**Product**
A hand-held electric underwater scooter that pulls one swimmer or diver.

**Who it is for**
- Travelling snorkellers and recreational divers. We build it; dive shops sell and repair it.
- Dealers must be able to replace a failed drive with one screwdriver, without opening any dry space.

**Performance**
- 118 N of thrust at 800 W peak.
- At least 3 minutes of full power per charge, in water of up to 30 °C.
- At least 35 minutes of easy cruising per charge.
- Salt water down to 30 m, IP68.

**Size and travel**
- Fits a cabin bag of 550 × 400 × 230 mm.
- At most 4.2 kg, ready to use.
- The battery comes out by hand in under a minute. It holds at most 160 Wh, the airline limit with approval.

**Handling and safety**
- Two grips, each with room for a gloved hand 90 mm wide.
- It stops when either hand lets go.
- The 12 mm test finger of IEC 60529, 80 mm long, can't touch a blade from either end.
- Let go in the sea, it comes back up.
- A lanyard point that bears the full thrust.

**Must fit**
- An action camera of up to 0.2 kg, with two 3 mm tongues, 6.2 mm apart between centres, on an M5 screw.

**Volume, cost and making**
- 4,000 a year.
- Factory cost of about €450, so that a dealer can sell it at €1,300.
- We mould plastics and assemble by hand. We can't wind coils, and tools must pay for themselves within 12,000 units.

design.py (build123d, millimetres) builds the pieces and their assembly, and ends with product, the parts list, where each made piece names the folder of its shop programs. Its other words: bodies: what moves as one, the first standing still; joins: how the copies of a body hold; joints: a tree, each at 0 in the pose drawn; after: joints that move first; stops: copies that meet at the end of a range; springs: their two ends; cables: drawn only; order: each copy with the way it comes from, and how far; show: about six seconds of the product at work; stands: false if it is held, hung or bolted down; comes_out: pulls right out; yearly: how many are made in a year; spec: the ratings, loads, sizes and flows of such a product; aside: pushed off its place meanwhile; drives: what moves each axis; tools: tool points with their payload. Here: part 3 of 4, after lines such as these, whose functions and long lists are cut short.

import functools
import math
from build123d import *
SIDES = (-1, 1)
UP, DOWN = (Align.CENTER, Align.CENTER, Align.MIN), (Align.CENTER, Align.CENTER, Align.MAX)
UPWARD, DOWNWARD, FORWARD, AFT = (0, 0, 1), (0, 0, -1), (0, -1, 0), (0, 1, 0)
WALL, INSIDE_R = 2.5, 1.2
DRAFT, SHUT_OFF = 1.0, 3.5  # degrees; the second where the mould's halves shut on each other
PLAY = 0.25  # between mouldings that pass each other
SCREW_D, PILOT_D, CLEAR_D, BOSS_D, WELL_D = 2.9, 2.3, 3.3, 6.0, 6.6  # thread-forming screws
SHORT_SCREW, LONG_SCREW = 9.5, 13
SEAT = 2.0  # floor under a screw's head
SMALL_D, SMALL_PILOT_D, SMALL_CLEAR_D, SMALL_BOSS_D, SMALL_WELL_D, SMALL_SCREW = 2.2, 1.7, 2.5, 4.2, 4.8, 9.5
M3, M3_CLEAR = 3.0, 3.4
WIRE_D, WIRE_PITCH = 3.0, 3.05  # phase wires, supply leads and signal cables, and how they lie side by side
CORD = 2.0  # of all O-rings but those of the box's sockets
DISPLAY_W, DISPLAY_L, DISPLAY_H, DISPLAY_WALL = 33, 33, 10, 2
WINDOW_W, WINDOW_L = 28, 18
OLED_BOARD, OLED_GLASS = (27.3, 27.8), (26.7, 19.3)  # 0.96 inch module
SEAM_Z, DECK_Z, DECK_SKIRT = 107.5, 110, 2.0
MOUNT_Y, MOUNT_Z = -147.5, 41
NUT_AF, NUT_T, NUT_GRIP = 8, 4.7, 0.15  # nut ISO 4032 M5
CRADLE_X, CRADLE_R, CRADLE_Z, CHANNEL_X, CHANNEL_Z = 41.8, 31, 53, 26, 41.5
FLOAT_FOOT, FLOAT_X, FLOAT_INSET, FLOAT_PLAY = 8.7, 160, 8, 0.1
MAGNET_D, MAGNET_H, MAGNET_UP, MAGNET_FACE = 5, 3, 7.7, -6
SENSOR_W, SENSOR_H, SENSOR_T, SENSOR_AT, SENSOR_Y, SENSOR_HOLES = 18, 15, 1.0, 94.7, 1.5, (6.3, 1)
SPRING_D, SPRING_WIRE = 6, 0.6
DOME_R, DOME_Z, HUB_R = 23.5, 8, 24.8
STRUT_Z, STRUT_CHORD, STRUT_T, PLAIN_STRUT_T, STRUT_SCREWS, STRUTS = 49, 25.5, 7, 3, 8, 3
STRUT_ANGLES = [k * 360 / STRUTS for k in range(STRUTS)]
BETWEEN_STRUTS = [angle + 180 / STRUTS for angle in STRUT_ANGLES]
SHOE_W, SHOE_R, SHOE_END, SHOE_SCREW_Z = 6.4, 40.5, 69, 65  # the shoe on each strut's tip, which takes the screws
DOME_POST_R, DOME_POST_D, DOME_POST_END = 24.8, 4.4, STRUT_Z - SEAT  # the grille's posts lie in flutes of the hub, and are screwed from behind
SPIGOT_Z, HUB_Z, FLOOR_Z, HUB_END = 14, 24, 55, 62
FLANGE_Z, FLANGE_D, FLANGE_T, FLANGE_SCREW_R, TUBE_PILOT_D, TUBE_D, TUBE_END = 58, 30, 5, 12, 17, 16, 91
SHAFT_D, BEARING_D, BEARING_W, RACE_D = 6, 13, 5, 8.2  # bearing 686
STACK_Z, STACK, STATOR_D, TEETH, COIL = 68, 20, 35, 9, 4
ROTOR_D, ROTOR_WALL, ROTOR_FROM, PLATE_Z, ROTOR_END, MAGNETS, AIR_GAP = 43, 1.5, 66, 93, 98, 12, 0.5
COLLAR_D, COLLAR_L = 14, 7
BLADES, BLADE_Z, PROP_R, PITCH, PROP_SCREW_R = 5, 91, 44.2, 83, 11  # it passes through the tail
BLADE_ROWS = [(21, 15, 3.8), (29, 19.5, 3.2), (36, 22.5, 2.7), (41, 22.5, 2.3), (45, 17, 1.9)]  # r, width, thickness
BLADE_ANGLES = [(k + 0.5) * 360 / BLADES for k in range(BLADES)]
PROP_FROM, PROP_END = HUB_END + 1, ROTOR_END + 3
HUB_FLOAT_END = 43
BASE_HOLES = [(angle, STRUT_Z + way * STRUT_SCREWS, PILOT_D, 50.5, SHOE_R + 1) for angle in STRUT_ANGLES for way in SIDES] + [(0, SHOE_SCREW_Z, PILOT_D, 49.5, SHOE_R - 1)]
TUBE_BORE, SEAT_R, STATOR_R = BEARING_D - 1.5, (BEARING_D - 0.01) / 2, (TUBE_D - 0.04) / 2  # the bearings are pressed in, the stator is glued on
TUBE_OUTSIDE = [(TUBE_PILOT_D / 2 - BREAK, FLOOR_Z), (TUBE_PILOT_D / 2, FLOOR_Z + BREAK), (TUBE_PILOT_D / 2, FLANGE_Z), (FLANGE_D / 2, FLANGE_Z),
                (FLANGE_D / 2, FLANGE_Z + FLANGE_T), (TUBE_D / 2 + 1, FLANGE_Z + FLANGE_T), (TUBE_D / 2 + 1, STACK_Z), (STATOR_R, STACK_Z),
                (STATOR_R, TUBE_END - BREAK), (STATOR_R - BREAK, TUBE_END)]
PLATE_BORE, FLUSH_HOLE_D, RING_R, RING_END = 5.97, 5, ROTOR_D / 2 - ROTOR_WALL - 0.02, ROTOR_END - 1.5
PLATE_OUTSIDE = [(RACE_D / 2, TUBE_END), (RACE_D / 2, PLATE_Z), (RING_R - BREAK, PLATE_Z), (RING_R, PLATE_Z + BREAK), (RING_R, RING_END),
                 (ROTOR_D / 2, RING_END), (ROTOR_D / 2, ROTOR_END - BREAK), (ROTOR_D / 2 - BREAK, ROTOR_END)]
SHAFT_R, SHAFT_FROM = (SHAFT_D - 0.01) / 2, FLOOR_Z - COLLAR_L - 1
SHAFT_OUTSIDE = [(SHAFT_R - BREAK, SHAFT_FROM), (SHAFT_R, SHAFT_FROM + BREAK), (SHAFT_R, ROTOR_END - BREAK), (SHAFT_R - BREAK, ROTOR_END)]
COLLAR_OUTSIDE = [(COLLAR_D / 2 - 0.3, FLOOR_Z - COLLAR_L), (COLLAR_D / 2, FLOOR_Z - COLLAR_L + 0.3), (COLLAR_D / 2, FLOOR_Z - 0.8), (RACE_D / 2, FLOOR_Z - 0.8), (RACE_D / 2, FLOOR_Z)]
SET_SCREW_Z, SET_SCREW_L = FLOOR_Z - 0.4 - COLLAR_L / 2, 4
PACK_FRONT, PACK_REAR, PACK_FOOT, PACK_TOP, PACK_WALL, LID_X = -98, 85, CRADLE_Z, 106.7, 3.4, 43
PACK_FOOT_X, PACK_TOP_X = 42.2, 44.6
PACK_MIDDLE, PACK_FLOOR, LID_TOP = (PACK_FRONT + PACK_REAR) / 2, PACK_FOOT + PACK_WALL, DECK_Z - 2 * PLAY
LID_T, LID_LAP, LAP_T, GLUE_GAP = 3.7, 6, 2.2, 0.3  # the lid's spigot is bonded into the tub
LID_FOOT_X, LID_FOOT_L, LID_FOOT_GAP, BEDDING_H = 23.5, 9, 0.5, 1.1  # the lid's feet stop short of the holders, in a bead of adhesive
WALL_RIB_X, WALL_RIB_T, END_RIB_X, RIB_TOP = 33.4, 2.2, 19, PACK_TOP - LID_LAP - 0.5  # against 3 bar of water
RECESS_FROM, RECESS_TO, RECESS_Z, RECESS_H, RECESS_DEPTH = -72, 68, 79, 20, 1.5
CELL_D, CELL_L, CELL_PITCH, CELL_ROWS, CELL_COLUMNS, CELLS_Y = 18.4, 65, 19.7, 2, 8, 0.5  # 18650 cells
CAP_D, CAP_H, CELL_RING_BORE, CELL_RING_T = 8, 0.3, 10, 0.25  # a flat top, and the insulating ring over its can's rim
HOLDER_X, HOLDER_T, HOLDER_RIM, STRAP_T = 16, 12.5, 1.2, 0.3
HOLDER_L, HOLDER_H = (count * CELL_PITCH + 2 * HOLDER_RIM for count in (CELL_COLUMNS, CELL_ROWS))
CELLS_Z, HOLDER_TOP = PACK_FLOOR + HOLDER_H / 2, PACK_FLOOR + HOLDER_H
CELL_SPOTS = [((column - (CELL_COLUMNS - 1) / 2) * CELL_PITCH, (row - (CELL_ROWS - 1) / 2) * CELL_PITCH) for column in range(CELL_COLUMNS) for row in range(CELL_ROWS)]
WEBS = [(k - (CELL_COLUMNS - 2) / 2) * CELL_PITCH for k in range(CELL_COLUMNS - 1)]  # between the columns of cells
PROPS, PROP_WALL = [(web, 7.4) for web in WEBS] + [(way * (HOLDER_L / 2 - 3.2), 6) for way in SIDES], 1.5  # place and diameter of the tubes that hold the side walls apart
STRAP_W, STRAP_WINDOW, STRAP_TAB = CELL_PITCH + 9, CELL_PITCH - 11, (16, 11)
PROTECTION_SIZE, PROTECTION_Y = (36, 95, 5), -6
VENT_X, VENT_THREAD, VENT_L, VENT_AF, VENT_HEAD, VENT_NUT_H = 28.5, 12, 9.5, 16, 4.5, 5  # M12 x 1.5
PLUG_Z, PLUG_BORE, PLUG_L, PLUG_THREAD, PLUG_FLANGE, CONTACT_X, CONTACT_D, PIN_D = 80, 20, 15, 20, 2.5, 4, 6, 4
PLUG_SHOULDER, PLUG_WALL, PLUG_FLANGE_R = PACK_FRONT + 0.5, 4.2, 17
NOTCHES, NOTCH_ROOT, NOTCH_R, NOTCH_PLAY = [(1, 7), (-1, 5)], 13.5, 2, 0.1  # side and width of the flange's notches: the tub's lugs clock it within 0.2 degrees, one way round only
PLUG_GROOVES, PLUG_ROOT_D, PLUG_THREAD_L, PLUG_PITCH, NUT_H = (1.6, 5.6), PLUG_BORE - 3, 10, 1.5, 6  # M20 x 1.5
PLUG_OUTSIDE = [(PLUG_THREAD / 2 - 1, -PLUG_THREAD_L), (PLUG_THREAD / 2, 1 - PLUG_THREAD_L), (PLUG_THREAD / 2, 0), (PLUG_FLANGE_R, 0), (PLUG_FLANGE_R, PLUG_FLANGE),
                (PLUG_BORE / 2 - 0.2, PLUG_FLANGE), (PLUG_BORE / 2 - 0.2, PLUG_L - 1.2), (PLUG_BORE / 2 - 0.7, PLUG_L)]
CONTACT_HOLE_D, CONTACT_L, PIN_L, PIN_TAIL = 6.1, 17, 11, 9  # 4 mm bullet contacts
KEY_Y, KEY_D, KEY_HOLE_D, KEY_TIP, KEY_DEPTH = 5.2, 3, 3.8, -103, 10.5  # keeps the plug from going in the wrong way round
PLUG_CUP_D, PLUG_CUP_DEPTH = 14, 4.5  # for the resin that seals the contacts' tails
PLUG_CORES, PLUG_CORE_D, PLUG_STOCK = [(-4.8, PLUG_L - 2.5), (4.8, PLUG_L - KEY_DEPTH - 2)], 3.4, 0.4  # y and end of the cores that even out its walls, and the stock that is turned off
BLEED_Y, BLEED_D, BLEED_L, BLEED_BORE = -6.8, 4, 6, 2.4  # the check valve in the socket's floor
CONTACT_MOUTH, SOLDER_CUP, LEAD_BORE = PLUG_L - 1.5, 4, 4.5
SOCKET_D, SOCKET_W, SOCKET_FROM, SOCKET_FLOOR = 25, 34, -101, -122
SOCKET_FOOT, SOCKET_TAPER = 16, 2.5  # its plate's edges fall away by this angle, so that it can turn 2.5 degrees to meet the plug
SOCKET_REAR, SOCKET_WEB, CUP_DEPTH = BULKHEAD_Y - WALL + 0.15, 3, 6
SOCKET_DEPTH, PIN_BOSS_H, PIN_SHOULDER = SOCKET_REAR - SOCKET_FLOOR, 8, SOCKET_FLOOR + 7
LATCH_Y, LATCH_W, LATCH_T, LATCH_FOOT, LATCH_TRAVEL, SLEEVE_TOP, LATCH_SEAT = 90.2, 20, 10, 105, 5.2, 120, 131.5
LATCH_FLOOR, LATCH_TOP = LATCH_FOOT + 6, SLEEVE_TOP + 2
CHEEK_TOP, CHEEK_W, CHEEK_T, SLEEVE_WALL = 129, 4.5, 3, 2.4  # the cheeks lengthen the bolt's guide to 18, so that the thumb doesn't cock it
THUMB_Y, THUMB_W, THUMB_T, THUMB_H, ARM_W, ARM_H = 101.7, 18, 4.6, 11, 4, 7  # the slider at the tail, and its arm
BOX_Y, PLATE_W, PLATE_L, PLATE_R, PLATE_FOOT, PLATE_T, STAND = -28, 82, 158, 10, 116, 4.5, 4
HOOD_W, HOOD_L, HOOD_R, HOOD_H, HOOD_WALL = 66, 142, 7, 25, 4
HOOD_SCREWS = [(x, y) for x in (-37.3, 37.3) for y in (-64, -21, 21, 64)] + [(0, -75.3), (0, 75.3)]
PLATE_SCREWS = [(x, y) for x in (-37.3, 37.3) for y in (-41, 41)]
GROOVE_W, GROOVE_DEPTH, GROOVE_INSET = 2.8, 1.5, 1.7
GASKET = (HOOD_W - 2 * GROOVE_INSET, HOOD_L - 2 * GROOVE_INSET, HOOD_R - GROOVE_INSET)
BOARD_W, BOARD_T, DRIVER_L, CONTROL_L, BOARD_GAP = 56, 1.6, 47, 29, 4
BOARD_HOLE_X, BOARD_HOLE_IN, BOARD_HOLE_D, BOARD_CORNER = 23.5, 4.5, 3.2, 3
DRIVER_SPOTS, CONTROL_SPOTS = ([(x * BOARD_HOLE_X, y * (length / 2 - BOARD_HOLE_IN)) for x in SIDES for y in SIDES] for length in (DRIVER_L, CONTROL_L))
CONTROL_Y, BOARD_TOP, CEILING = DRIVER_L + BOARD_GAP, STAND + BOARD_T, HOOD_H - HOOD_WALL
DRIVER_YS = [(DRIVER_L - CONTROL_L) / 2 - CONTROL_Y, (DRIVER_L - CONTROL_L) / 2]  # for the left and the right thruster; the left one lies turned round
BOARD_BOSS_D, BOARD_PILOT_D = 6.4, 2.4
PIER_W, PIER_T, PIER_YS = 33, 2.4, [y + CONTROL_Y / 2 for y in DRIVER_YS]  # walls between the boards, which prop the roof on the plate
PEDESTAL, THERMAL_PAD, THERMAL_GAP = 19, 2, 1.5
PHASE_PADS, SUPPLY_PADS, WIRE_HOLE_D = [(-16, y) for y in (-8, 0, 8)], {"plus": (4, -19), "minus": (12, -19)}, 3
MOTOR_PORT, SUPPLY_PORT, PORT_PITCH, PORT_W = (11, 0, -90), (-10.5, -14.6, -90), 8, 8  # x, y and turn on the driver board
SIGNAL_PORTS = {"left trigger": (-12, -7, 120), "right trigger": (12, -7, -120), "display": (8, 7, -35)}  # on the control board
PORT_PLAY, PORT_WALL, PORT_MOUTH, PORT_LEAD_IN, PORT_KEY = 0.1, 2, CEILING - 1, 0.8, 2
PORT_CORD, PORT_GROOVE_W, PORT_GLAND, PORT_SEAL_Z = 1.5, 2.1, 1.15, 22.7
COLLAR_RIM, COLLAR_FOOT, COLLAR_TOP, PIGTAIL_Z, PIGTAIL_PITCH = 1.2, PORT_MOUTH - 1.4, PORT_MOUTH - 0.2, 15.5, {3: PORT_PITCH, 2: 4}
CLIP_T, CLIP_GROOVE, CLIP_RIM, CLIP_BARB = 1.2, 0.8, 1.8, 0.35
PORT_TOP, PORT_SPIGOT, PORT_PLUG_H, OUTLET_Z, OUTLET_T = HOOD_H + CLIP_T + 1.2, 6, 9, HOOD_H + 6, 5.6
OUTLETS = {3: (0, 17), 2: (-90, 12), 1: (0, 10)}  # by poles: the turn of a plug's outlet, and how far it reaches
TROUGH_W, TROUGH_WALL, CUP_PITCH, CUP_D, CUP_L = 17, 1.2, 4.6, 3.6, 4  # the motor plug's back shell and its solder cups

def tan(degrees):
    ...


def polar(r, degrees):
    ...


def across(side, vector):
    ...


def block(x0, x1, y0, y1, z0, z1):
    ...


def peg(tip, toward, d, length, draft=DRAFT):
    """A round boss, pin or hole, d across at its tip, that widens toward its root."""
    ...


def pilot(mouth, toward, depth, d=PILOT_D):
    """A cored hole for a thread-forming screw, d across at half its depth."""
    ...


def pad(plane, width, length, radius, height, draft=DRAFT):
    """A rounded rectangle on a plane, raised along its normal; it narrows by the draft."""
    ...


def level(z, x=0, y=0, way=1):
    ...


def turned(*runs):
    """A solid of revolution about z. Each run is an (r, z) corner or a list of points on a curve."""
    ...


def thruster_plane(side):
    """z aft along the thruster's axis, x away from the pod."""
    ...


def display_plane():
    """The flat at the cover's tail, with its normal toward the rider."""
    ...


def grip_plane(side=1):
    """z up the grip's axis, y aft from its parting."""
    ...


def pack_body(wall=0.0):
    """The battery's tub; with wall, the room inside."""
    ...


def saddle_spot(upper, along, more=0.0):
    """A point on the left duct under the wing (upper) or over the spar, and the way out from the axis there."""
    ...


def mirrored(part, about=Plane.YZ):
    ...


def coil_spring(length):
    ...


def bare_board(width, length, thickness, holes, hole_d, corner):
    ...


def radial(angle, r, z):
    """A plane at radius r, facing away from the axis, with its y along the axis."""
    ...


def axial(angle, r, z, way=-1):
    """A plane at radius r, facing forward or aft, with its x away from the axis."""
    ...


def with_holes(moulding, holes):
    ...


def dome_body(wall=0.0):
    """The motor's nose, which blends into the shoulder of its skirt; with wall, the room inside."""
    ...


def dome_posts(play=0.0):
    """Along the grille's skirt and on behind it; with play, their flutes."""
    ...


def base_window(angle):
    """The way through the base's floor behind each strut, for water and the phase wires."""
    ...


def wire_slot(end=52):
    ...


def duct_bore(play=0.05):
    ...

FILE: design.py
@functools.cache
def moulded_base():
    """The hub that carries the motor, on three struts; the one along x is hollow for the phase wires."""
    spigot, bore = HUB_R - WALL + 0.05, HUB_R - 2 * WALL + 0.2
    with BuildPart() as base:
        add(turned((bore + 0.25, SPIGOT_Z), (spigot - 0.3, SPIGOT_Z), (spigot, SPIGOT_Z + 0.6), (spigot + 0.1, HUB_Z), (HUB_R - 0.6, HUB_Z), (HUB_R - 0.3, STRUT_Z), (HUB_R - 0.5, HUB_END),
                   (HUB_R - 2.9, HUB_END), (HUB_R - 3.1, FLANGE_Z), (TUBE_PILOT_D / 2 + 0.1, FLANGE_Z), (TUBE_PILOT_D / 2 + 0.1, FLOOR_Z), (bore - 0.2, FLOOR_Z)))
        for angle in STRUT_ANGLES:
            with BuildSketch(radial(angle, HUB_R - 2, STRUT_Z), mode=Mode.PRIVATE) as section:
                if angle:
                    flank = [(PLAIN_STRUT_T / 2 - 0.2, -STRUT_CHORD / 2), (PLAIN_STRUT_T / 2, 0), (PLAIN_STRUT_T / 2 - 0.2, STRUT_CHORD / 2)]
                    Polygon(*flank, *((-x, -y) for x, y in flank), align=None)
                    fillet([corner for corner in section.vertices() if abs(corner.Y) > 1], PLAIN_STRUT_T / 2 - 0.4)
                else:
                    Ellipse(STRUT_T / 2, STRUT_CHORD / 2)
            tail, head = (pad(axial(angle, SHOE_R + 8, STRUT_Z, way), 16, SHOE_W, 2.5, length, 0.6) for way, length in ((1, SHOE_END - STRUT_Z), (-1, STRUT_CHORD / 2 + 0.5)))
            add(extrude(section.sketch, 30, mode=Mode.PRIVATE).fuse(tail, head.fillet(2, head.edges().group_by(Axis.Z)[0])) & duct_bore())
        # a flute for each of the grille's posts, the ear that closes it, and the screw's way behind that
        spots = [polar(DOME_POST_R, angle) for angle in BETWEEN_STRUTS]
        add([peg((*spot, STRUT_Z), DOWNWARD, SMALL_WELL_D + 0.6, SEAT, -DRAFT) for spot in spots])
        add([*dome_posts(PLAY), *(peg((*spot, STRUT_Z), way, d, HUB_END - STRUT_Z, draft) for spot in spots for way, d, draft in ((UPWARD, SMALL_WELL_D, 0.6), (DOWNWARD, SMALL_CLEAR_D, 0)))], mode=Mode.SUBTRACT)
        add([pad(axial(angle, HUB_R - 2, FLANGE_Z, 1), 6, SMALL_WELL_D + 1, 0.5, HUB_END - FLANGE_Z, -DRAFT) for angle in BETWEEN_STRUTS], mode=Mode.SUBTRACT)
        add([wire_slot(), *(base_window(angle) for angle in STRUT_ANGLES)], mode=Mode.SUBTRACT)
        add([peg((*polar(FLANGE_SCREW_R, angle), FLOOR_Z), UPWARD, M3_CLEAR, 4, 0) for angle in BETWEEN_STRUTS], mode=Mode.SUBTRACT)
    return base.part


def make_motor_base():
    return with_holes(moulded_base(), BASE_HOLES)


def make_hub_float():
    """Fills the dome and the hub ahead of the motor; its shoulder stops on the base."""
    shoulder, stem = SPIGOT_Z - FLOAT_PLAY, HUB_R - 2 * WALL - 0.2
    with BuildPart() as foam:
        add(dome_body(WALL + 2 * FLOAT_PLAY))
        split(bisect_by=level(shoulder), keep=Keep.BOTTOM)
        add(peg((0, 0, HUB_FLOAT_END), DOWNWARD, 2 * stem - 0.4, HUB_FLOAT_END - shoulder, 0.6))
    return foam.part


def make_bearing_tube():
    rear_seat = TUBE_END - BEARING_W
    with BuildPart() as tube:
        with BuildSketch(Plane.XZ):
            Polygon(*TUBE_OUTSIDE, (SEAT_R + 0.3, TUBE_END), (SEAT_R, TUBE_END - 0.3), (SEAT_R, rear_seat), (TUBE_BORE / 2, rear_seat),
                    (TUBE_BORE / 2, FLOOR_Z + BEARING_W), (SEAT_R, FLOOR_Z + BEARING_W), (SEAT_R, FLOOR_Z + 0.3), (SEAT_R + 0.3, FLOOR_Z), align=None)
        revolve(axis=Axis.Z)
        add([peg((*polar(FLANGE_SCREW_R, angle), FLANGE_Z), UPWARD, M3, FLANGE_T, 0) for angle in BETWEEN_STRUTS], mode=Mode.SUBTRACT)
    return tube.part


def make_stator():
    """Nine wound teeth, dipped in epoxy."""
    with BuildPart() as stator:
        with BuildSketch(Plane.XY.offset(STACK_Z)):
            Circle(STATOR_D / 2)
            Circle(STATOR_D / 2 - 1.3, mode=Mode.SUBTRACT)
            with PolarLocations(STATOR_D / 2, TEETH, 180 / TEETH):
                Rectangle(5, 2, mode=Mode.SUBTRACT)
            Circle(TUBE_D / 2 + 2)
            with PolarLocations(STATOR_D / 2 - 4.5, TEETH):
                Rectangle(8, 3.4)
            Circle(TUBE_D / 2, mode=Mode.SUBTRACT)
        extrude(amount=STACK)
        coil = pad(radial(0, TUBE_D / 2 + 2.2, STACK_Z + STACK / 2), 6.4, STACK + COIL, 3, 5, -17)
        add([coil.rotate(Axis.Z, k * 360 / TEETH) for k in range(TEETH)])
    return stator.part


def make_magnet_ring():
    """The iron ring with its twelve magnets."""
    inner = ROTOR_D / 2 - ROTOR_WALL
    with BuildPart() as ring:
        with BuildSketch(Plane.XY.offset(STACK_Z)):
            Circle(inner + 0.5)
            Circle(STATOR_D / 2 + AIR_GAP, mode=Mode.SUBTRACT)
            with PolarLocations(inner - 1, MAGNETS):
                Rectangle(5, 1.6, mode=Mode.SUBTRACT)
        extrude(amount=STACK)
        add(turned((inner, ROTOR_FROM), (ROTOR_D / 2, ROTOR_FROM), (ROTOR_D / 2, RING_END), (inner, RING_END)))
    return ring.part


def make_rotor_plate():
    with BuildPart() as plate:
        with BuildSketch(Plane.XZ):
            Polygon((PLATE_BORE / 2, TUBE_END), *PLATE_OUTSIDE, (PLATE_BORE / 2, ROTOR_END), align=None)
        revolve(axis=Axis.Z)
        # two threads for the propeller, and two holes that let water through the motor
        for angle, d in ((0, M3), (90, FLUSH_HOLE_D), (180, M3), (270, FLUSH_HOLE_D)):
            add(peg((*polar(PROP_SCREW_R, angle), PLATE_Z), UPWARD, d, ROTOR_END - PLATE_Z, 0), mode=Mode.SUBTRACT)
    return plate.part


def make_rotor_shaft():
    with BuildPart() as shaft:
        with BuildSketch(Plane.XZ):
            Polygon((0, SHAFT_FROM), *SHAFT_OUTSIDE, (0, ROTOR_END), align=None)
        revolve(axis=Axis.Z)
    return shaft.part

def make_collar():
    with BuildPart() as collar:
        with BuildSketch(Plane.XZ):
            Polygon((SHAFT_D / 2, FLOOR_Z - COLLAR_L), *COLLAR_OUTSIDE, (SHAFT_D / 2, FLOOR_Z), align=None)
        revolve(axis=Axis.Z)
        add(Solid.make_cylinder(M3 / 2, COLLAR_D, radial(0, 0, SET_SCREW_Z)), mode=Mode.SUBTRACT)
    return collar.part


def blade_line(r, width):
    """The two edges of a blade's section at radius r: one pitch a turn, right-handed."""
    rise = PITCH * math.degrees(math.atan(width / 2 / r)) / 360
    return Vector(r, -width / 2, BLADE_Z - rise), Vector(r, width / 2, BLADE_Z + rise)


def blade():
    sections = []
    for r, width, thickness in BLADE_ROWS:
        lead, trail = blade_line(r, width)
        edge, middle = Vector(0, 0, 0.55), (lead + trail) / 2
        back, face = ([lead + edge * way, middle + Vector(0, 0, way * thickness * share), trail + edge * way] for way, share in ((-1, 0.65), (1, 0.35)))
        sections.append(Wire([Edge.make_spline(back, parameters=[0, 1, 2]), Edge.make_line(back[2], face[2]), Edge.make_spline(face[::-1], parameters=[0, 1, 2]), Edge.make_line(face[0], back[0])]))
    return Solid.make_loft(sections) & Solid.make_cylinder(PROP_R, 40, Plane((0, 0, BLADE_Z - 20)))


def make_left_propeller():
    """A cup over the rotor, with five blades."""
    with BuildPart() as propeller:
        add(turned((0, PROP_FROM), (HUB_R - 0.3, PROP_FROM), (HUB_R, BLADE_Z), (HUB_R - 0.15, PROP_END - 1.5), (HUB_R - 1.4, PROP_END), (0, PROP_END)))
        vane = blade()
        add([vane.rotate(Axis.Z, angle) for angle in BLADE_ANGLES])
        add(peg((0, 0, ROTOR_END), DOWNWARD, ROTOR_D + 0.1, ROTOR_END - PROP_FROM, 0.6), mode=Mode.SUBTRACT)
        for angle, d in ((0, M3_CLEAR), (90, FLUSH_HOLE_D), (180, M3_CLEAR), (270, FLUSH_HOLE_D)):
            add(peg((*polar(PROP_SCREW_R, angle), ROTOR_END), UPWARD, d, 3, 0), mode=Mode.SUBTRACT)
    return propeller.part


def make_right_propeller():
    return mirrored(make_left_propeller(), Plane.XZ)


def bearing_ring(inner_d, outer_d):
    with BuildPart() as ring:
        Cylinder(outer_d / 2, BEARING_W, align=UP)
        Cylinder(inner_d / 2, BEARING_W, align=UP, mode=Mode.SUBTRACT)
    return ring.part


def make_bearing_inner():
    return bearing_ring(SHAFT_D, RACE_D)


def make_bearing_outer():
    with BuildPart() as ring:
        add(bearing_ring(RACE_D + 0.1, BEARING_D))
        for z in (0, BEARING_W - 0.3):
            with Locations((0, 0, z)):
                Cylinder(TUBE_BORE / 2 - 0.2, 0.3, align=UP, mode=Mode.SUBTRACT)
    return ring.part


# ---------------------------------------------------------------- Battery inside

def finger_recess(side):
    lean = (PACK_TOP_X - PACK_FOOT_X) / (PACK_TOP - PACK_FOOT)
    floor = Plane((side * (PACK_FOOT_X + lean * (RECESS_Z - PACK_FOOT) - RECESS_DEPTH), (RECESS_FROM + RECESS_TO) / 2, RECESS_Z), x_dir=AFT, z_dir=(side, 0, -lean))
    return pad(floor, RECESS_TO - RECESS_FROM - 2, RECESS_H - 2, RECESS_H / 2 - 1.2, 3, -35)


def flange_notches(play=0.0):
    """In the plug's frame: the two notches in its flange; with play, the tub's lugs that stand in them."""
    reach = PLUG_FLANGE_R + 3 - NOTCH_ROOT
    return [pad(level(-bool(play), y=way * (NOTCH_ROOT + reach / 2)), width - play, reach - 4 * play, NOTCH_R, PLUG_FLANGE + bool(play), 0) for way, width in NOTCHES]


def plug_lugs():
    return [plug_plane().location * lug for lug in flange_notches(NOTCH_PLAY)]


def plug_plane():
    return Plane((0, PLUG_SHOULDER, PLUG_Z), x_dir=(1, 0, 0), z_dir=FORWARD)


def front_seats():
    """For the plug, a hole, a step for its O-ring and a face for its flange between the lugs; for the vent, a hole and a face."""
    holes = [peg((x, PACK_FRONT - 1, PLUG_Z), AFT, d + 0.3, 6, 0) for x, d in ((0, PLUG_THREAD), (VENT_X, VENT_THREAD))]
    faces = [peg((x, PLUG_SHOULDER, PLUG_Z), FORWARD, d, 2, 0) - plug_lugs() for x, d in ((0, 2 * PLUG_FLANGE_R + 0.6), (VENT_X, VENT_AF + 3))]
    return [*holes, peg((0, PACK_FRONT + 2, PLUG_Z), FORWARD, PLUG_THREAD + 5.2, 2, 0), *faces]


def make_battery_tub():
    with BuildPart() as tub:
        add(pack_body())
        add(pack_body(PACK_WALL), mode=Mode.SUBTRACT)
        add([finger_recess(side) for side in SIDES], mode=Mode.SUBTRACT)
        # runners in the cradle's channel, and ribs that locate the cell holders
        add([pad(level(PACK_FOOT + 1, side * (CHANNEL_X - 1.5), 18, -1), 2.2, 122, 1, 3) for side in SIDES])
        add([pad(level(PACK_FLOOR - 1, side * (HOLDER_X - 1.2), CELLS_Y), 2, HOLDER_L - 10, 0.9, 2.6) for side in SIDES])
        # ribs that lead the water's pressure from the sides into the holders' props, and from the ends into the holders
        ribs = [(side * (WALL_RIB_X + 6), CELLS_Y + y, 12, WALL_RIB_T) for side in SIDES for y, _ in PROPS]
        ribs += [(side * END_RIB_X, CELLS_Y + way * (HOLDER_L / 2 + 10), WALL_RIB_T, 20) for side in SIDES for way in SIDES]
        add([pad(level(PACK_FLOOR - 1, x, y), width, length, 0.6, RIB_TOP - PACK_FLOOR + 1, 0.5) & pack_body(PACK_WALL - 1) for x, y, width, length in ribs])
        # a flat seat for each nut, drafted below it
        seat = PACK_FRONT + PLUG_WALL
        for start, end, r in ((-14, 14, 15), (END_RIB_X, VENT_X + 9, 9.5)):
            with BuildSketch(Plane.YZ.offset(start)):
                Polygon((seat - 2, PACK_FLOOR - 1), (seat + 0.4, PACK_FLOOR - 1), (seat, PLUG_Z - r), (seat, PLUG_Z + r - 1), (seat - 2, PLUG_Z + r - 1), align=None)
            extrude(amount=end - start)
        add(front_seats(), mode=Mode.SUBTRACT)
        add(plug_lugs())
    return tub.part


def lid_feet():
    return [pad(level(PACK_TOP + 0.5, side * LID_FOOT_X, CELLS_Y + y, -1), LID_FOOT_L, WALL_RIB_T + 0.3, 1, PACK_TOP + 0.5 - HOLDER_TOP - LID_FOOT_GAP) for side in SIDES for y, _ in PROPS]


def make_battery_lid():
    length = PACK_REAR - PACK_FRONT
    spigot = (2 * (PACK_TOP_X - PACK_WALL - GLUE_GAP), length - 2 * (PACK_WALL + GLUE_GAP))
    with BuildPart() as lid:
        add(pad(level(PACK_TOP, y=PACK_MIDDLE), 2 * LID_X, length, 5.8, LID_TOP - PACK_TOP, 2))
        # the spigot that is bonded in, all round
        add(pad(level(PACK_TOP, y=PACK_MIDDLE, way=-1), *spigot, 2.4, LID_LAP, 2.5))
        add(pad(level(LID_TOP - LID_T, y=PACK_MIDDLE, way=-1), *(size - 2 * LAP_T for size in spigot), 1, LID_LAP, -DRAFT), mode=Mode.SUBTRACT)
        # feet over the holders' webs, against the water's pressure
        add(lid_feet())
    return lid.part


def make_lid_bedding():
    """A bead of adhesive along the top of a holder; the lid's feet sink into it as far as the sizes happen to ask."""
    with BuildPart() as bead:
        add(pad(level(HOLDER_TOP, LID_FOOT_X, CELLS_Y), LID_FOOT_L + 1, 2 * PROPS[-1][0] + 4, 1, BEDDING_H, 10))
        add(lid_feet(), mode=Mode.SUBTRACT)
    return bead.part


def prop_bores(more=0.0):
    """The cores of the props, closed at their outer ends."""
    return [peg((x, 0, WALL_RIB_X - HOLDER_X - WALL + more), DOWNWARD, d - 2 * PROP_WALL - 0.6 + 2 * more, WALL_RIB_X, 0.5) for x, d in PROPS]


def make_cell_holder():
    """x along the pack, y up, z along the cells. The welded straps close it on the outside."""
    with BuildPart() as holder:
        add(pad(Plane.XY, HOLDER_L, HOLDER_H, 3, HOLDER_T, 0.7))
        # props: they meet the other holder's in the middle, and pass the straps to the tub's ribs
        add([peg((x, 0, -HOLDER_X), UPWARD, d - 0.3, HOLDER_X, 0.5) for x, d in PROPS] + [peg((x, 0, WALL_RIB_X - HOLDER_X), DOWNWARD, d - 0.4, WALL_RIB_X - HOLDER_X - HOLDER_T) for x, d in PROPS])
        add([peg((x, y, HOLDER_T), DOWNWARD, CELL_D + 0.25, HOLDER_T, 0.55) for x, y in CELL_SPOTS] + prop_bores(), mode=Mode.SUBTRACT)
        # cored between the cells
        add([peg((x, way * (HOLDER_H / 2 - 3.3), HOLDER_T), DOWNWARD, 3.4, HOLDER_T, 0.7) for x in WEBS for way in SIDES], mode=Mode.SUBTRACT)
    return holder.part


def strap(columns):
    """A ladder of strip over so many columns of cells, with a tab on top for its lead."""
    with BuildPart() as strip:
        with BuildSketch():
            RectangleRounded((columns - 2) * CELL_PITCH + STRAP_W, STRAP_W, 2)
            with Locations((0, STRAP_W / 2)):
                RectangleRounded(STRAP_TAB[0], 2 * STRAP_TAB[1], 1)
            with GridLocations(CELL_PITCH, 1, columns - 1, 1):
                Circle(STRAP_WINDOW / 2, mode=Mode.SUBTRACT)
        extrude(amount=STRAP_T)
    return strip.part


def make_end_strap():
    return strap(2)


def make_link_strap():
    return strap(4)


def make_cell():
    with BuildPart() as cell:
        Cylinder(CELL_D / 2, CELL_L - CAP_H, align=UP)
        chamfer(cell.edges().filter_by(GeomType.CIRCLE), 0.45)
        Cylinder(CAP_D / 2, CELL_L, align=UP)
    return cell.part


def make_cell_ring():
    with BuildPart() as ring:
        with BuildSketch():
            Circle(CELL_D / 2 - 0.2)
            Circle(CELL_RING_BORE / 2, mode=Mode.SUBTRACT)
        extrude(amount=CELL_RING_T)
    return ring.part


def make_protection_board():
    width, length, height = PROTECTION_SIZE
    with BuildPart() as board:
        Box(width, length, 1.6, align=UP)
        Box(width - 12, length - 22, height, align=UP)
    return board.part


def plug_cup():
    """The cup behind the contacts, with the cores that run on from it."""
    floor = PLUG_CUP_DEPTH - PLUG_THREAD_L
    return peg((0, 0, floor), DOWNWARD, PLUG_CUP_D, PLUG_CUP_DEPTH).fuse(*(peg((0, y, end), DOWNWARD, PLUG_CORE_D, end - floor, 0.55) for y, end in PLUG_CORES))


def plug_hollows():
    """Stepped holes, in which each contact stops on the shoulder; the hole for the socket's key; and the cup."""
    seat = CONTACT_MOUTH - CONTACT_L
    holes = [peg((side * CONTACT_X, 0, seat), way, d, length, 0.55) for side in SIDES for way, d, length in ((UPWARD, CONTACT_HOLE_D, PLUG_L - seat), (DOWNWARD, LEAD_BORE, 3))]
    return [*holes, peg((0, KEY_Y, PLUG_L - KEY_DEPTH), UPWARD, KEY_HOLE_D - 0.1, KEY_DEPTH, 0.55), plug_cup()]


def moulded_plug():
    """As it leaves the mould, with stock on its nose, its shank and its sealing face."""
    nose, shank = PLUG_BORE / 2 - 0.2 + PLUG_STOCK, PLUG_THREAD / 2 + PLUG_STOCK
    with BuildPart() as blank:
        with BuildSketch(Plane.XZ):
            Polygon((0, -PLUG_THREAD_L), (shank, -PLUG_THREAD_L), (shank + 0.1, -PLUG_STOCK), (PLUG_FLANGE_R, -PLUG_STOCK), (PLUG_FLANGE_R, PLUG_FLANGE), (nose + 0.15, PLUG_FLANGE), (nose, PLUG_L), (0, PLUG_L), align=None)
        revolve(axis=Axis.Z)
        add([*flange_notches(), *(notch.translate((0, 0, -PLUG_STOCK)) for notch in flange_notches()), *plug_hollows()], mode=Mode.SUBTRACT)
    return blank.part


def make_battery_plug():
    """z forward from the shoulder that bears on the tub, y up."""
    with BuildPart() as plug:
        with BuildSketch(Plane.XZ):
            Polygon((0, -PLUG_THREAD_L), *PLUG_OUTSIDE, (0, PLUG_L), align=None)
            with Locations(*[(PLUG_ROOT_D / 2, PLUG_L - back) for back in PLUG_GROOVES]):
                Rectangle(3, GROOVE_W, align=(Align.MIN, Align.MAX), mode=Mode.SUBTRACT)
        revolve(axis=Axis.Z)
        add(flange_notches() + plug_hollows(), mode=Mode.SUBTRACT)
    return plug.part


def make_plug_potting():
    """Resin round the leads, which seals the pack behind the contacts."""
    with BuildPart() as resin:
        add(plug_cup())
        add([peg((side * CONTACT_X, 0, -PLUG_THREAD_L), UPWARD, LEAD_BORE, PLUG_CUP_DEPTH, 0) for side in SIDES], mode=Mode.SUBTRACT)
    return resin.part


def potting_cup():
    """The cup round the pins' tails; the check valve's boss stands in it."""
    floor = SOCKET_DEPTH + SOCKET_WEB
    return peg((0, 0, floor), UPWARD, PLUG_BORE, CUP_DEPTH) - pad(level(floor, y=BLEED_Y - 1.5), BLEED_D + 2.6, BLEED_D + 5.6, BLEED_D / 2 + 1.2, CUP_DEPTH + 1)


def make_battery_socket():
    """The sleeve that takes the plug, on a plate that slides into the nose's rails. z forward from the plate's rear face, y up."""
    mouth, end = SOCKET_REAR - SOCKET_FROM, SOCKET_DEPTH + SOCKET_WEB + CUP_DEPTH
    top, slope = DECK_Z - PLAY - PLUG_Z, tan(SOCKET_TAPER)
    corners = [(SOCKET_W / 2 - SOCKET_FOOT * slope, -SOCKET_FOOT), (SOCKET_W / 2, 0), (SOCKET_W / 2 - top * slope, top - (SOCKET_W / 2 - 3) * slope), (3, top)]
    with BuildPart() as socket:
        with BuildSketch() as plate:
            Polygon(*corners, *((-x, y) for x, y in corners[::-1]), align=None)
            fillet([corner for corner in plate.vertices() if abs(corner.X) > 4 and abs(corner.Y) > 1], 2)
        extrude(amount=WALL, taper=DRAFT)
        add(turned((0, mouth), (SOCKET_D / 2 - 0.1, mouth), (SOCKET_D / 2, 0), (SOCKET_D / 2, WALL), (SOCKET_D / 2 - 0.3, end), (0, end)))
        add(turned((0, mouth), (PLUG_BORE / 2 + 0.8, mouth), (PLUG_BORE / 2 + 0.12, mouth + 1.8), (PLUG_BORE / 2 - 0.08, SOCKET_DEPTH), (0, SOCKET_DEPTH)), mode=Mode.SUBTRACT)
        # the pins stand on a boss, beside a key that meets the plug before they do
        add(pad(level(SOCKET_DEPTH, way=-1), 2 * CONTACT_X + CONTACT_HOLE_D + 2.7, CONTACT_HOLE_D + 2.7, CONTACT_HOLE_D / 2 + 1.3, PIN_BOSS_H, 0.6))
        add(peg((0, KEY_Y, SOCKET_REAR - KEY_TIP), UPWARD, KEY_D, KEY_TIP - SOCKET_FLOOR, 0.6))
        # the check valve's seat, at the lowest place: the plug drives air and water out through it, and is pushed back by 3 N at most
        add([peg((0, BLEED_Y, end - BLEED_L), way, d, length, 0.6) for way, d, length in ((UPWARD, BLEED_D + 0.05, BLEED_L), (DOWNWARD, BLEED_BORE, SOCKET_WEB + 0.5))], mode=Mode.SUBTRACT)
        shoulder = SOCKET_REAR - PIN_SHOULDER
        add([potting_cup(), *(peg((side * CONTACT_X, 0, shoulder), way, d, length, 0.6) for side in SIDES for way, d, length in ((UPWARD, CONTACT_HOLE_D, 12), (DOWNWARD, PIN_D + 0.2, 2)))], mode=Mode.SUBTRACT)
    return socket.part


def make_socket_potting():
    """Resin round the leads; it runs down beside the pins and bonds them in."""
    with BuildPart() as resin:
        add(potting_cup())
        add([pad(level(SOCKET_DEPTH, side * CONTACT_X), WIRE_D, WIRE_PITCH + WIRE_D, WIRE_D / 2 - 0.1, 20, 0) for side in SIDES], mode=Mode.SUBTRACT)
    return resin.part


def make_contact_pin():
    with BuildPart() as pin:
        add(turned((0, -PIN_L), (PIN_D / 2 - 0.6, -PIN_L), (PIN_D / 2, 1 - PIN_L), (PIN_D / 2, 0), (CONTACT_D / 2, 0), (CONTACT_D / 2, PIN_TAIL), (CONTACT_D / 2 - 0.6, PIN_TAIL), (CONTACT_D / 2 - 0.6, PIN_TAIL - SOLDER_CUP), (0, PIN_TAIL - SOLDER_CUP)))
    return pin.part


def make_contact_sleeve():
    r = CONTACT_D / 2
    with BuildPart() as sleeve:
        add(turned((PIN_D / 2, 0), (r, 0), (r, -CONTACT_L), (r - 0.8, -CONTACT_L), (r - 0.8, SOLDER_CUP - CONTACT_L), (0, SOLDER_CUP - CONTACT_L), (0, -PIN_L), (PIN_D / 2, -PIN_L)))
    return sleeve.part


def make_check_valve():
    """A cartridge that opens toward +z; its ball and spring are left out."""
    with BuildPart() as valve:
        Cylinder(BLEED_D / 2, BLEED_L, align=UP)
        chamfer(valve.edges().filter_by(GeomType.CIRCLE), 0.2)
        add([peg((0, 0, z), way, BLEED_BORE - 0.4, 2, 0) for z, way in ((0, UPWARD), (BLEED_L, DOWNWARD))], mode=Mode.SUBTRACT)
    return valve.part


def make_vent():
    """A relief valve with a seal under its head; z = 0 is that face. Its inside is left out."""
    with BuildPart() as valve:
        with BuildSketch():
            RegularPolygon(VENT_AF / 2, 6, major_radius=False, rotation=30)
        extrude(amount=VENT_HEAD)
        Cylinder(VENT_THREAD / 2, VENT_L, align=DOWN)
        add([peg((0, 0, -VENT_L), UPWARD, 7, VENT_L, 0), *(peg((*polar(5, 60 * k), VENT_HEAD), DOWNWARD, 3, 1.5, 0) for k in range(6))], mode=Mode.SUBTRACT)
    return valve.part


def latch_pocket(more=0.0):
    """Takes the spring, and cores the bolt behind its cheeks."""
    depth, rear = LATCH_TOP - LATCH_FLOOR + more, SPRING_D / 2 + 0.35
    wide = pad(level(LATCH_TOP, y=(rear + CHEEK_T - LATCH_T / 2 + 0.2) / 2, way=-1), LATCH_W - 4 + 2 * more, rear - CHEEK_T + LATCH_T / 2 - 0.2 + 2 * more, 0.8, depth, 0.6)
    return wide.fuse(peg((0, 0, LATCH_TOP - depth), UPWARD, SPRING_D + 0.3 + 2 * more, depth, 0.6))


def make_latch():
    """A bolt that drops behind the battery. The thumb lifts it by its slider, and the battery on its way in by its ramp."""
    reach = THUMB_Y - LATCH_Y
    with BuildPart() as latch:
        add(pad(level(SLEEVE_TOP, way=-1), LATCH_W, LATCH_T, 1.3, SLEEVE_TOP - LATCH_FOOT, 0.6))
        add(pad(level(LATCH_TOP, way=-1), LATCH_W + 4, LATCH_T + 0.04, 1.3, LATCH_TOP - SLEEVE_TOP, 0.6))
        ramp = Plane((0, 1.5 - LATCH_T / 2, LATCH_FOOT), z_dir=(0, -tan(33), 1))
        split(bisect_by=ramp, keep=Keep.TOP)
        add([pad(level(LATCH_TOP, y=reach / 2, way=-1), ARM_W, reach, 0.5, ARM_H, 0.6), pad(level(LATCH_TOP, y=reach, way=-1), THUMB_W, THUMB_T, 1, THUMB_H, 0.6)])
        add([latch_pocket(), pad(level(LATCH_TOP - THUMB_H, y=reach), THUMB_W - 4, 1.5, 0.6, THUMB_H - 1.8, 0.6)], mode=Mode.SUBTRACT)
        add([pad(level(LATCH_TOP, side * (LATCH_W - CHEEK_W) / 2, (CHEEK_T - LATCH_T) / 2), CHEEK_W, CHEEK_T, 1, CHEEK_TOP - LATCH_TOP, 0.6) for side in SIDES])
        add(peg((0, 0, LATCH_FLOOR + 5), DOWNWARD, 3.6, 5.5))
    return latch.part


def make_latch_spring():
    return coil_spring(LATCH_SEAT - LATCH_FLOOR)


# ---------------------------------------------------------------- Electronics box

def board_places():
    """The undersides of the left and the right driver and of the control board."""
    return [Pos(0, y, STAND) * Rot(0, 0, turn) for y, turn in zip((*DRIVER_YS, CONTROL_Y), (180, 0, 0))]


def board_screws():
    return [(x, middle + y) for middle, spots in (*((y, DRIVER_SPOTS) for y in DRIVER_YS), (CONTROL_Y, CONTROL_SPOTS)) for x, y in spots]


def make_cooling_plate():
    """z = 0 is the face that the hood seals on."""
    with BuildPart() as plate:
        with BuildSketch():
            RectangleRounded(PLATE_W, PLATE_L, PLATE_R)
            with Locations(*HOOD_SCREWS, *PLATE_SCREWS):
                Circle(M3 / 2, mode=Mode.SUBTRACT)
        extrude(amount=-PLATE_T)
        with BuildSketch():
            with Locations(*[(0, y) for y in DRIVER_YS]):
                RectangleRounded(PEDESTAL, PEDESTAL, 1)
        extrude(amount=STAND - THERMAL_GAP)
        with BuildSketch():
            for more, mode in ((GROOVE_W, Mode.ADD), (-GROOVE_W, Mode.SUBTRACT)):
                RectangleRounded(GASKET[0] + more, GASKET[1] + more, GASKET[2] + more / 2, mode=mode)
        extrude(amount=-GROOVE_DEPTH, mode=Mode.SUBTRACT)
    return plate.part


def ports():
    """Each socket's width in poles, and its place, with x along its row of poles: two for the motors, two for the supply, three for signals."""
    *drivers, control = board_places()
    rows = [(poles, board, spot) for poles, spot in ((3, MOTOR_PORT), (2, SUPPLY_PORT)) for board in drivers] + [(1, control, spot) for spot in SIGNAL_PORTS.values()]
    return [(poles, board * Pos(x, y, -STAND) * Rot(0, 0, turn)) for poles, board, (x, y, turn) in rows]


def port_length(poles):
    return (poles - 1) * PORT_PITCH + PORT_W


def port_outline(poles, more):
    """A socket's outline, wider by more all round."""
    with BuildSketch(mode=Mode.PRIVATE) as outline:
        SlotOverall(port_length(poles) + 2 * more, PORT_W + 2 * more) if poles > 1 else Circle(PORT_W / 2 + more)
    return outline.sketch


def oval(poles, more, start, end, draft=0.0):
    """That outline from one height to another; it narrows by the draft."""
    with BuildPart() as body:
        extrude(Pos(0, 0, start) * port_outline(poles, more), amount=end - start, taper=draft)
    return body.part


def port_key(play=0.0):
    """The lug on a socket's collar that clocks it; with play, its notch in the hood."""
    return pad(level(COLLAR_FOOT, y=PORT_W / 2 + 1), PORT_KEY + 2 * play, 2.4 + 20 * play, 0.3, PORT_MOUTH + PORT_LEAD_IN - 0.2 + play - COLLAR_FOOT, 0)


def port_bores():
    """The sockets' bores, each with a lead-in for the O-ring and a notch for the key."""
    bore = lambda poles: oval(poles, PORT_PLAY + 0.03, PORT_MOUTH, HOOD_H, 0.5).fuse(oval(poles, PORT_PLAY + 0.5, PORT_MOUTH, PORT_MOUTH + 1.4 * PORT_LEAD_IN, 30), port_key(PORT_PLAY))
    return [place * bore(poles) for poles, place in ports()]


def make_hood():
    with BuildPart() as hood:
        add(pad(Plane.XY, PLATE_W, PLATE_L, PLATE_R, HOOD_WALL))
        add(pad(level(HOOD_WALL), HOOD_W, HOOD_L, HOOD_R, HOOD_H - HOOD_WALL))
        fillet(hood.edges().group_by(Axis.Z)[-1], 4)
        with BuildPart(mode=Mode.SUBTRACT) as room:
            add(pad(Plane.XY, HOOD_W - 2 * HOOD_WALL, HOOD_L - 2 * HOOD_WALL, HOOD_R - HOOD_WALL, CEILING))
            fillet(room.edges().group_by(Axis.Z)[-1], 2)
        add([peg((x, y, HOOD_WALL), DOWNWARD, M3_CLEAR, HOOD_WALL, 0) for x, y in HOOD_SCREWS], mode=Mode.SUBTRACT)
        # piers that carry the water's pressure from the roof to the plate: at 30 m the roof sags 0.4 mm under 22 MPa at most, and the boards are strained 0.015%
        add([pad(level(0, y=y), PIER_W, PIER_T, 1, CEILING + 0.5, -0.55) for y in PIER_YS])
        # bosses for the boards, each cored to the roof and tied to the side wall
        tall = CEILING + 0.5 - BOARD_TOP
        add([peg((x, y, BOARD_TOP), UPWARD, BOARD_BOSS_D, tall, 0.55) for x, y in board_screws()])
        add([pad(level(BOARD_TOP + 2, math.copysign(BOARD_HOLE_X + 4, x), y), 5, PIER_T, 0.3, tall - 2, -0.55) for x, y in board_screws()])
        add([pilot((x, y, BOARD_TOP), UPWARD, CEILING - BOARD_TOP, BOARD_PILOT_D) for x, y in board_screws()], mode=Mode.SUBTRACT)
        # sleeves for the sockets
        add([place * oval(poles, PORT_PLAY + PORT_WALL, PORT_MOUTH, CEILING + 0.5, -DRAFT) for poles, place in ports()])
        add(port_bores(), mode=Mode.SUBTRACT)
    return hood.part


def port_spigot(poles, less=0.0):
    """What the plug grips and seals on, with a keyway."""
    top = PORT_TOP + PORT_SPIGOT
    with BuildPart() as spigot:
        add(oval(poles, -1.2 - less, PORT_TOP, top))
        chamfer(spigot.edges().group_by(Axis.Z)[-1], 0.5)
        add(block(-0.8, 0.8, PORT_W / 2 - 2, PORT_W, PORT_TOP, top), mode=Mode.SUBTRACT)
    return spigot.part


def port_socket(poles):
    """It is fitted from inside, and has grooves for its O-ring and its clip. Motor leads leave its tail toward -y, supply leads toward +y, a signal ribbon downward. The contacts are left out."""
    grooves = [(PORT_PLAY - PORT_GLAND, PORT_SEAL_Z - PORT_GROOVE_W / 2, PORT_SEAL_Z + PORT_GROOVE_W / 2), (-CLIP_GROOVE, HOOD_H, HOOD_H + CLIP_T)]
    with BuildPart() as socket:
        add(oval(poles, 0, COLLAR_TOP, PORT_TOP))
        chamfer(socket.edges().group_by(Axis.Z)[-1], 0.4)
        add([oval(poles, 1, start, end) - oval(poles, root, start, end) for root, start, end in grooves], mode=Mode.SUBTRACT)
        add([pad(level(COLLAR_FOOT), port_length(poles) - 3, PORT_W + 2 * COLLAR_RIM, 1, COLLAR_TOP - COLLAR_FOOT, 0), port_key(), port_spigot(poles)])
        if poles > 1:
            add(pad(level(COLLAR_FOOT, way=-1), (poles - 1) * PIGTAIL_PITCH[poles] + WIRE_D + 2, PORT_W - 2, 1, COLLAR_FOOT - PIGTAIL_Z + WIRE_D / 2 + 0.8, 0))
    return socket.part


def port_ring(poles):
    """The O-ring as it lies in its groove."""
    more = PORT_PLAY - PORT_GLAND / 2
    with BuildPart() as ring:
        with BuildSketch(Plane((0, PORT_W / 2 + more, PORT_SEAL_Z), z_dir=(1, 0, 0))):
            Circle(PORT_CORD / 2)
        sweep(path=(Pos(0, 0, PORT_SEAL_Z) * port_outline(poles, more)).wire())
    return ring.part


def port_clip(poles):
    """A horseshoe that slides along the roof into the socket's groove, and closes behind it."""
    mouth = PORT_W / 2 - CLIP_GROOVE - CLIP_BARB
    with BuildPart() as clip:
        add(oval(poles, CLIP_RIM, HOOD_H, HOOD_H + CLIP_T))
        add(oval(poles, -CLIP_GROOVE, HOOD_H, HOOD_H + CLIP_T), mode=Mode.SUBTRACT)
        with BuildSketch(level(HOOD_H, (port_length(poles) - PORT_W) / 2)):
            Polygon((0, -mouth), (2, -mouth), (7, -mouth - 2), (7, mouth + 2), (2, mouth), (0, mouth), align=None)
        extrude(amount=CLIP_T, mode=Mode.SUBTRACT)
    return clip.part


def plug_cap(poles):
    with BuildPart() as cap:
        add(oval(poles, 1, PORT_TOP, PORT_TOP + PORT_PLUG_H))
        chamfer(cap.edges().group_by(Axis.Z)[-1], 0.5)
    return cap.part


def port_plug(poles):
    """An angled plug, moulded on to its lead; the lead's other end is free until it is soldered on."""
    turn, reach = OUTLETS[poles]
    with BuildPart() as plug:
        add(plug_cap(poles))
        add(pad(Plane((0, 0, OUTLET_Z), x_dir=(1, 0, 0), z_dir=AFT), (poles - 1) * WIRE_PITCH + OUTLET_T, OUTLET_T, 2.4, reach).rotate(Axis.Z, turn))
        add(port_spigot(poles, 0.02), mode=Mode.SUBTRACT)
    return plug.part


def trough_room():
    """The open room in the motor plug's back shell, round its three solder cups and the wires."""
    start, end, floor = PORT_W / 2 + 1, OUTLETS[3][1] - TROUGH_WALL, PORT_TOP + TROUGH_WALL
    room = pad(level(floor, y=(start + end) / 2), TROUGH_W - 2 * TROUGH_WALL, end - start, 0.6, PORT_TOP + PORT_PLUG_H - floor, 0)
    return room - [peg((k * CUP_PITCH, start, OUTLET_Z), AFT, CUP_D, CUP_L, 0) for k in (-1, 0, 1)]


def trough_wires():
    return [peg((k * CUP_PITCH, PORT_W / 2 + 2, OUTLET_Z), AFT, WIRE_D, OUTLETS[3][1], 0) for k in (-1, 0, 1)]


def make_motor_plug():
    """It is wired once the motor's wires are through strut and duct: they are pushed through the tight holes in its back wall and soldered in its cups."""
    reach = OUTLETS[3][1]
    with BuildPart() as plug:
        add([plug_cap(3), pad(level(PORT_TOP, y=reach / 2), TROUGH_W, reach, 1.5, PORT_PLUG_H - 1, 0)])
        add([port_spigot(3, 0.02), trough_room(), *trough_wires()], mode=Mode.SUBTRACT)
    return plug.part


def make_motor_potting():
    """Resin over the three joints and 7 mm of each wire's jacket."""
    with BuildPart() as resin:
        add(trough_room())
        split(bisect_by=level(PORT_TOP + PORT_PLUG_H - 1.3), keep=Keep.BOTTOM)
        add(trough_wires(), mode=Mode.SUBTRACT)
    return resin.part


def make_motor_socket():
    return port_socket(3)


def make_motor_o_ring():
    return port_ring(3)


def make_motor_clip():
    return port_clip(3)


def make_supply_socket():
    return port_socket(2)


def make_supply_o_ring():
    return port_ring(2)


def make_supply_clip():
    return port_clip(2)


def make_supply_plug():
    return port_plug(2)


def make_signal_socket():
    return port_socket(1)


def make_signal_o_ring():
    return port_ring(1)


def make_signal_clip():
    return port_clip(1)


def make_signal_plug():
    return port_plug(1)

def make_hood_gasket():
    """The O-ring as it lies in its groove."""
    with BuildPart() as ring:
        with BuildSketch(mode=Mode.PRIVATE) as path:
            RectangleRounded(*GASKET)
        with BuildSketch(Plane((GASKET[0] / 2, 0, 0), z_dir=AFT)):
            Circle(CORD / 2)
        sweep(path=path.wire())
    return ring.part


def make_driver_board():
    with BuildPart() as board:
        add(bare_board(BOARD_W, DRIVER_L, BOARD_T, DRIVER_SPOTS, BOARD_HOLE_D, BOARD_CORNER))
        with Locations(*PHASE_PADS, *SUPPLY_PADS.values()):
            Cylinder(WIRE_HOLE_D / 2, BOARD_T, align=UP, mode=Mode.SUBTRACT)
    return board.part


def make_control_board():
    return bare_board(BOARD_W, CONTROL_L, BOARD_T, CONTROL_SPOTS, BOARD_HOLE_D, BOARD_CORNER)


def make_thermal_pad():
    """Soft gap filler, Shore 00 30: squeezed by a quarter, it presses on its board with 20 N."""
    with BuildPart() as sheet:
        Box(PEDESTAL, PEDESTAL, THERMAL_PAD, align=UP)
    return sheet.part


def display_room():
    with BuildPart() as room:
        add(pad(level(-DISPLAY_H), DISPLAY_W - 2 * DISPLAY_WALL, DISPLAY_L - 2 * DISPLAY_WALL, 1.2, DISPLAY_H - WALL - 1.5))
        fillet(room.edges().group_by(Axis.Z)[-1], DISPLAY_WALL / 2)
    return room.part


def make_display_case():
    """A clear cup whose raised floor is the window; z = 0 is flush with the top shell."""
    with BuildPart() as case:
        add(pad(level(-DISPLAY_H), DISPLAY_W, DISPLAY_L, 2.5, DISPLAY_H - WALL))
        add(pad(level(-WALL), WINDOW_W, WINDOW_L, 1.8, WALL))
        add(display_room(), mode=Mode.SUBTRACT)
    return case.part


def make_display():
    with BuildPart() as module:
        with Locations((0, 0, -WALL - 1.5)):
            Box(*OLED_GLASS, 1.5, align=DOWN)
        with Locations((0, 0, -WALL - 3)):
            Box(*OLED_BOARD, 1.2, align=DOWN)
    return module.part


def make_display_potting():
    with BuildPart() as resin:
        add(display_room())
        split(bisect_by=level(-WALL - 4.2), keep=Keep.BOTTOM)
        with BuildSketch(level(-DISPLAY_H)):
            Circle(WIRE_D / 2)
        extrude(amount=DISPLAY_H, mode=Mode.SUBTRACT)
    return resin.part


# ---------------------------------------------------------------- Standard parts

def pan_screw(d, length, head_d, head_h, point=0.0):
    """A pan head screw with a cross recess; a thread-forming one has a point."""
    tip = [(0.3, -length), (d / 2, point - length)] if point else [(d / 2 - 0.35, -length), (d / 2, 0.35 - length)]
    with BuildPart() as screw:
        add(turned((0, -length), *tip, (d / 2, 0), (head_d / 2, 0), (head_d / 2, 0.55 * head_h), (0.32 * head_d, head_h), (0, head_h)))
        with BuildSketch(Plane.XY.offset(head_h)):
            Rectangle(0.52 * head_d, 0.13 * head_d)
            Rectangle(0.13 * head_d, 0.52 * head_d)
        extrude(amount=-0.55 * head_h, mode=Mode.SUBTRACT)
    return screw.part


def make_short_screw():
    return pan_screw(SCREW_D, SHORT_SCREW, 5.5, 2.4, 2.3)


def make_long_screw():
    return pan_screw(SCREW_D, LONG_SCREW, 5.5, 2.4, 2.3)


def make_small_screw():
    return pan_screw(SMALL_D, SMALL_SCREW, 4.2, 1.8, 1.75)


def make_screw_m3x6():
    return pan_screw(M3, 6, 5.6, 2.4)


def make_screw_m3x8():
    return pan_screw(M3, 8, 5.6, 2.4)


def make_set_screw():
    with BuildPart() as screw:
        add(turned((0, -SET_SCREW_L), (1.15, -SET_SCREW_L), (M3 / 2, 0.35 - SET_SCREW_L), (M3 / 2, 0), (0, 0)))
        with BuildSketch():
            RegularPolygon(0.75, 6, major_radius=False)
        extrude(amount=-1.5, mode=Mode.SUBTRACT)
    return screw.part


def lock_nut(thread_d, across_flats, height):
    with BuildPart() as nut:
        with BuildSketch():
            RegularPolygon(across_flats / 2, 6, major_radius=False)
            Circle(thread_d / 2, mode=Mode.SUBTRACT)
        extrude(amount=height)
    return nut.part


def make_mount_nut():
    return lock_nut(5, NUT_AF, NUT_T)


def make_plug_nut():
    return lock_nut(PLUG_THREAD, 26, NUT_H)


def make_vent_nut():
    return lock_nut(VENT_THREAD, VENT_AF, VENT_NUT_H)


def o_ring(bore):
    with BuildPart() as ring:
        Torus((bore + CORD) / 2, CORD / 2)
    return ring.part


def make_plug_ring():
    return o_ring(PLUG_ROOT_D)


def make_flange_ring():
    return o_ring(PLUG_THREAD)


def make_magnet():
    with BuildPart() as magnet:
        Cylinder(MAGNET_D / 2, MAGNET_H, align=UP)
        chamfer(magnet.edges().filter_by(GeomType.CIRCLE), 0.2)
    return magnet.part


# ---------------------------------------------------------------- Places

def at(spot, toward=UPWARD):
    """A place whose z points that way: a screw's head looks along it."""
    return Plane(Vector(spot), z_dir=toward).location


THRUSTERS = [thruster_plane(side).location for side in SIDES]
GRIPS = [grip_plane(side).location for side in SIDES]
BOX = Pos(0, BOX_Y, PLATE_FOOT + PLATE_T)
DISPLAY = display_plane().location
PLUG = plug_plane().location
SOCKET = Plane((0, SOCKET_REAR, PLUG_Z), x_dir=(1, 0, 0), z_dir=FORWARD).location
MOUNT = Pos(0, MOUNT_Y, MOUNT_Z)
SENSORS = [grip * Pos(0, SENSOR_Y, SENSOR_AT) * Rot(90, 0, 0) for grip in GRIPS]
BOARDS = [BOX * place for place in board_places()]
PORTS = [BOX * place for _, place in ports()]
MOTOR_PLACES, SUPPLY_PLACES, SIGNAL_PLACES = PORTS[:2], PORTS[2:4], PORTS[4:]
PROTECTION = Pos(0, PROTECTION_Y, HOLDER_TOP)
VENT = PLUG * Pos(VENT_X, 0, 0)


def beside_cells(side, x, group=1.5):
    """A place on one side of the cells, at a group of four or between two groups."""
    return Plane((side * x, CELLS_Y + (group - 1.5) * 2 * CELL_PITCH, CELLS_Z), x_dir=(0, side, 0), z_dir=(side, 0, 0)).location


def cell_places():
    """Four groups of four cells; each group lies the other way round from the one before."""
    ways = [1 - 2 * (k // (2 * CELL_ROWS) % 2) for k in range(len(CELL_SPOTS))]
    return [at((-way * CELL_L / 2, CELLS_Y + y, CELLS_Z + z), (way, 0, 0)) for way, (y, z) in zip(ways, CELL_SPOTS)]


def saddle_screws(upper):
    spots = [saddle_spot(upper, way * STRUT_SCREWS, 0.2 + WALL) for way in SIDES]
    return [at(across(-side, spot), across(-side, out)) for side in SIDES for spot, out in spots]
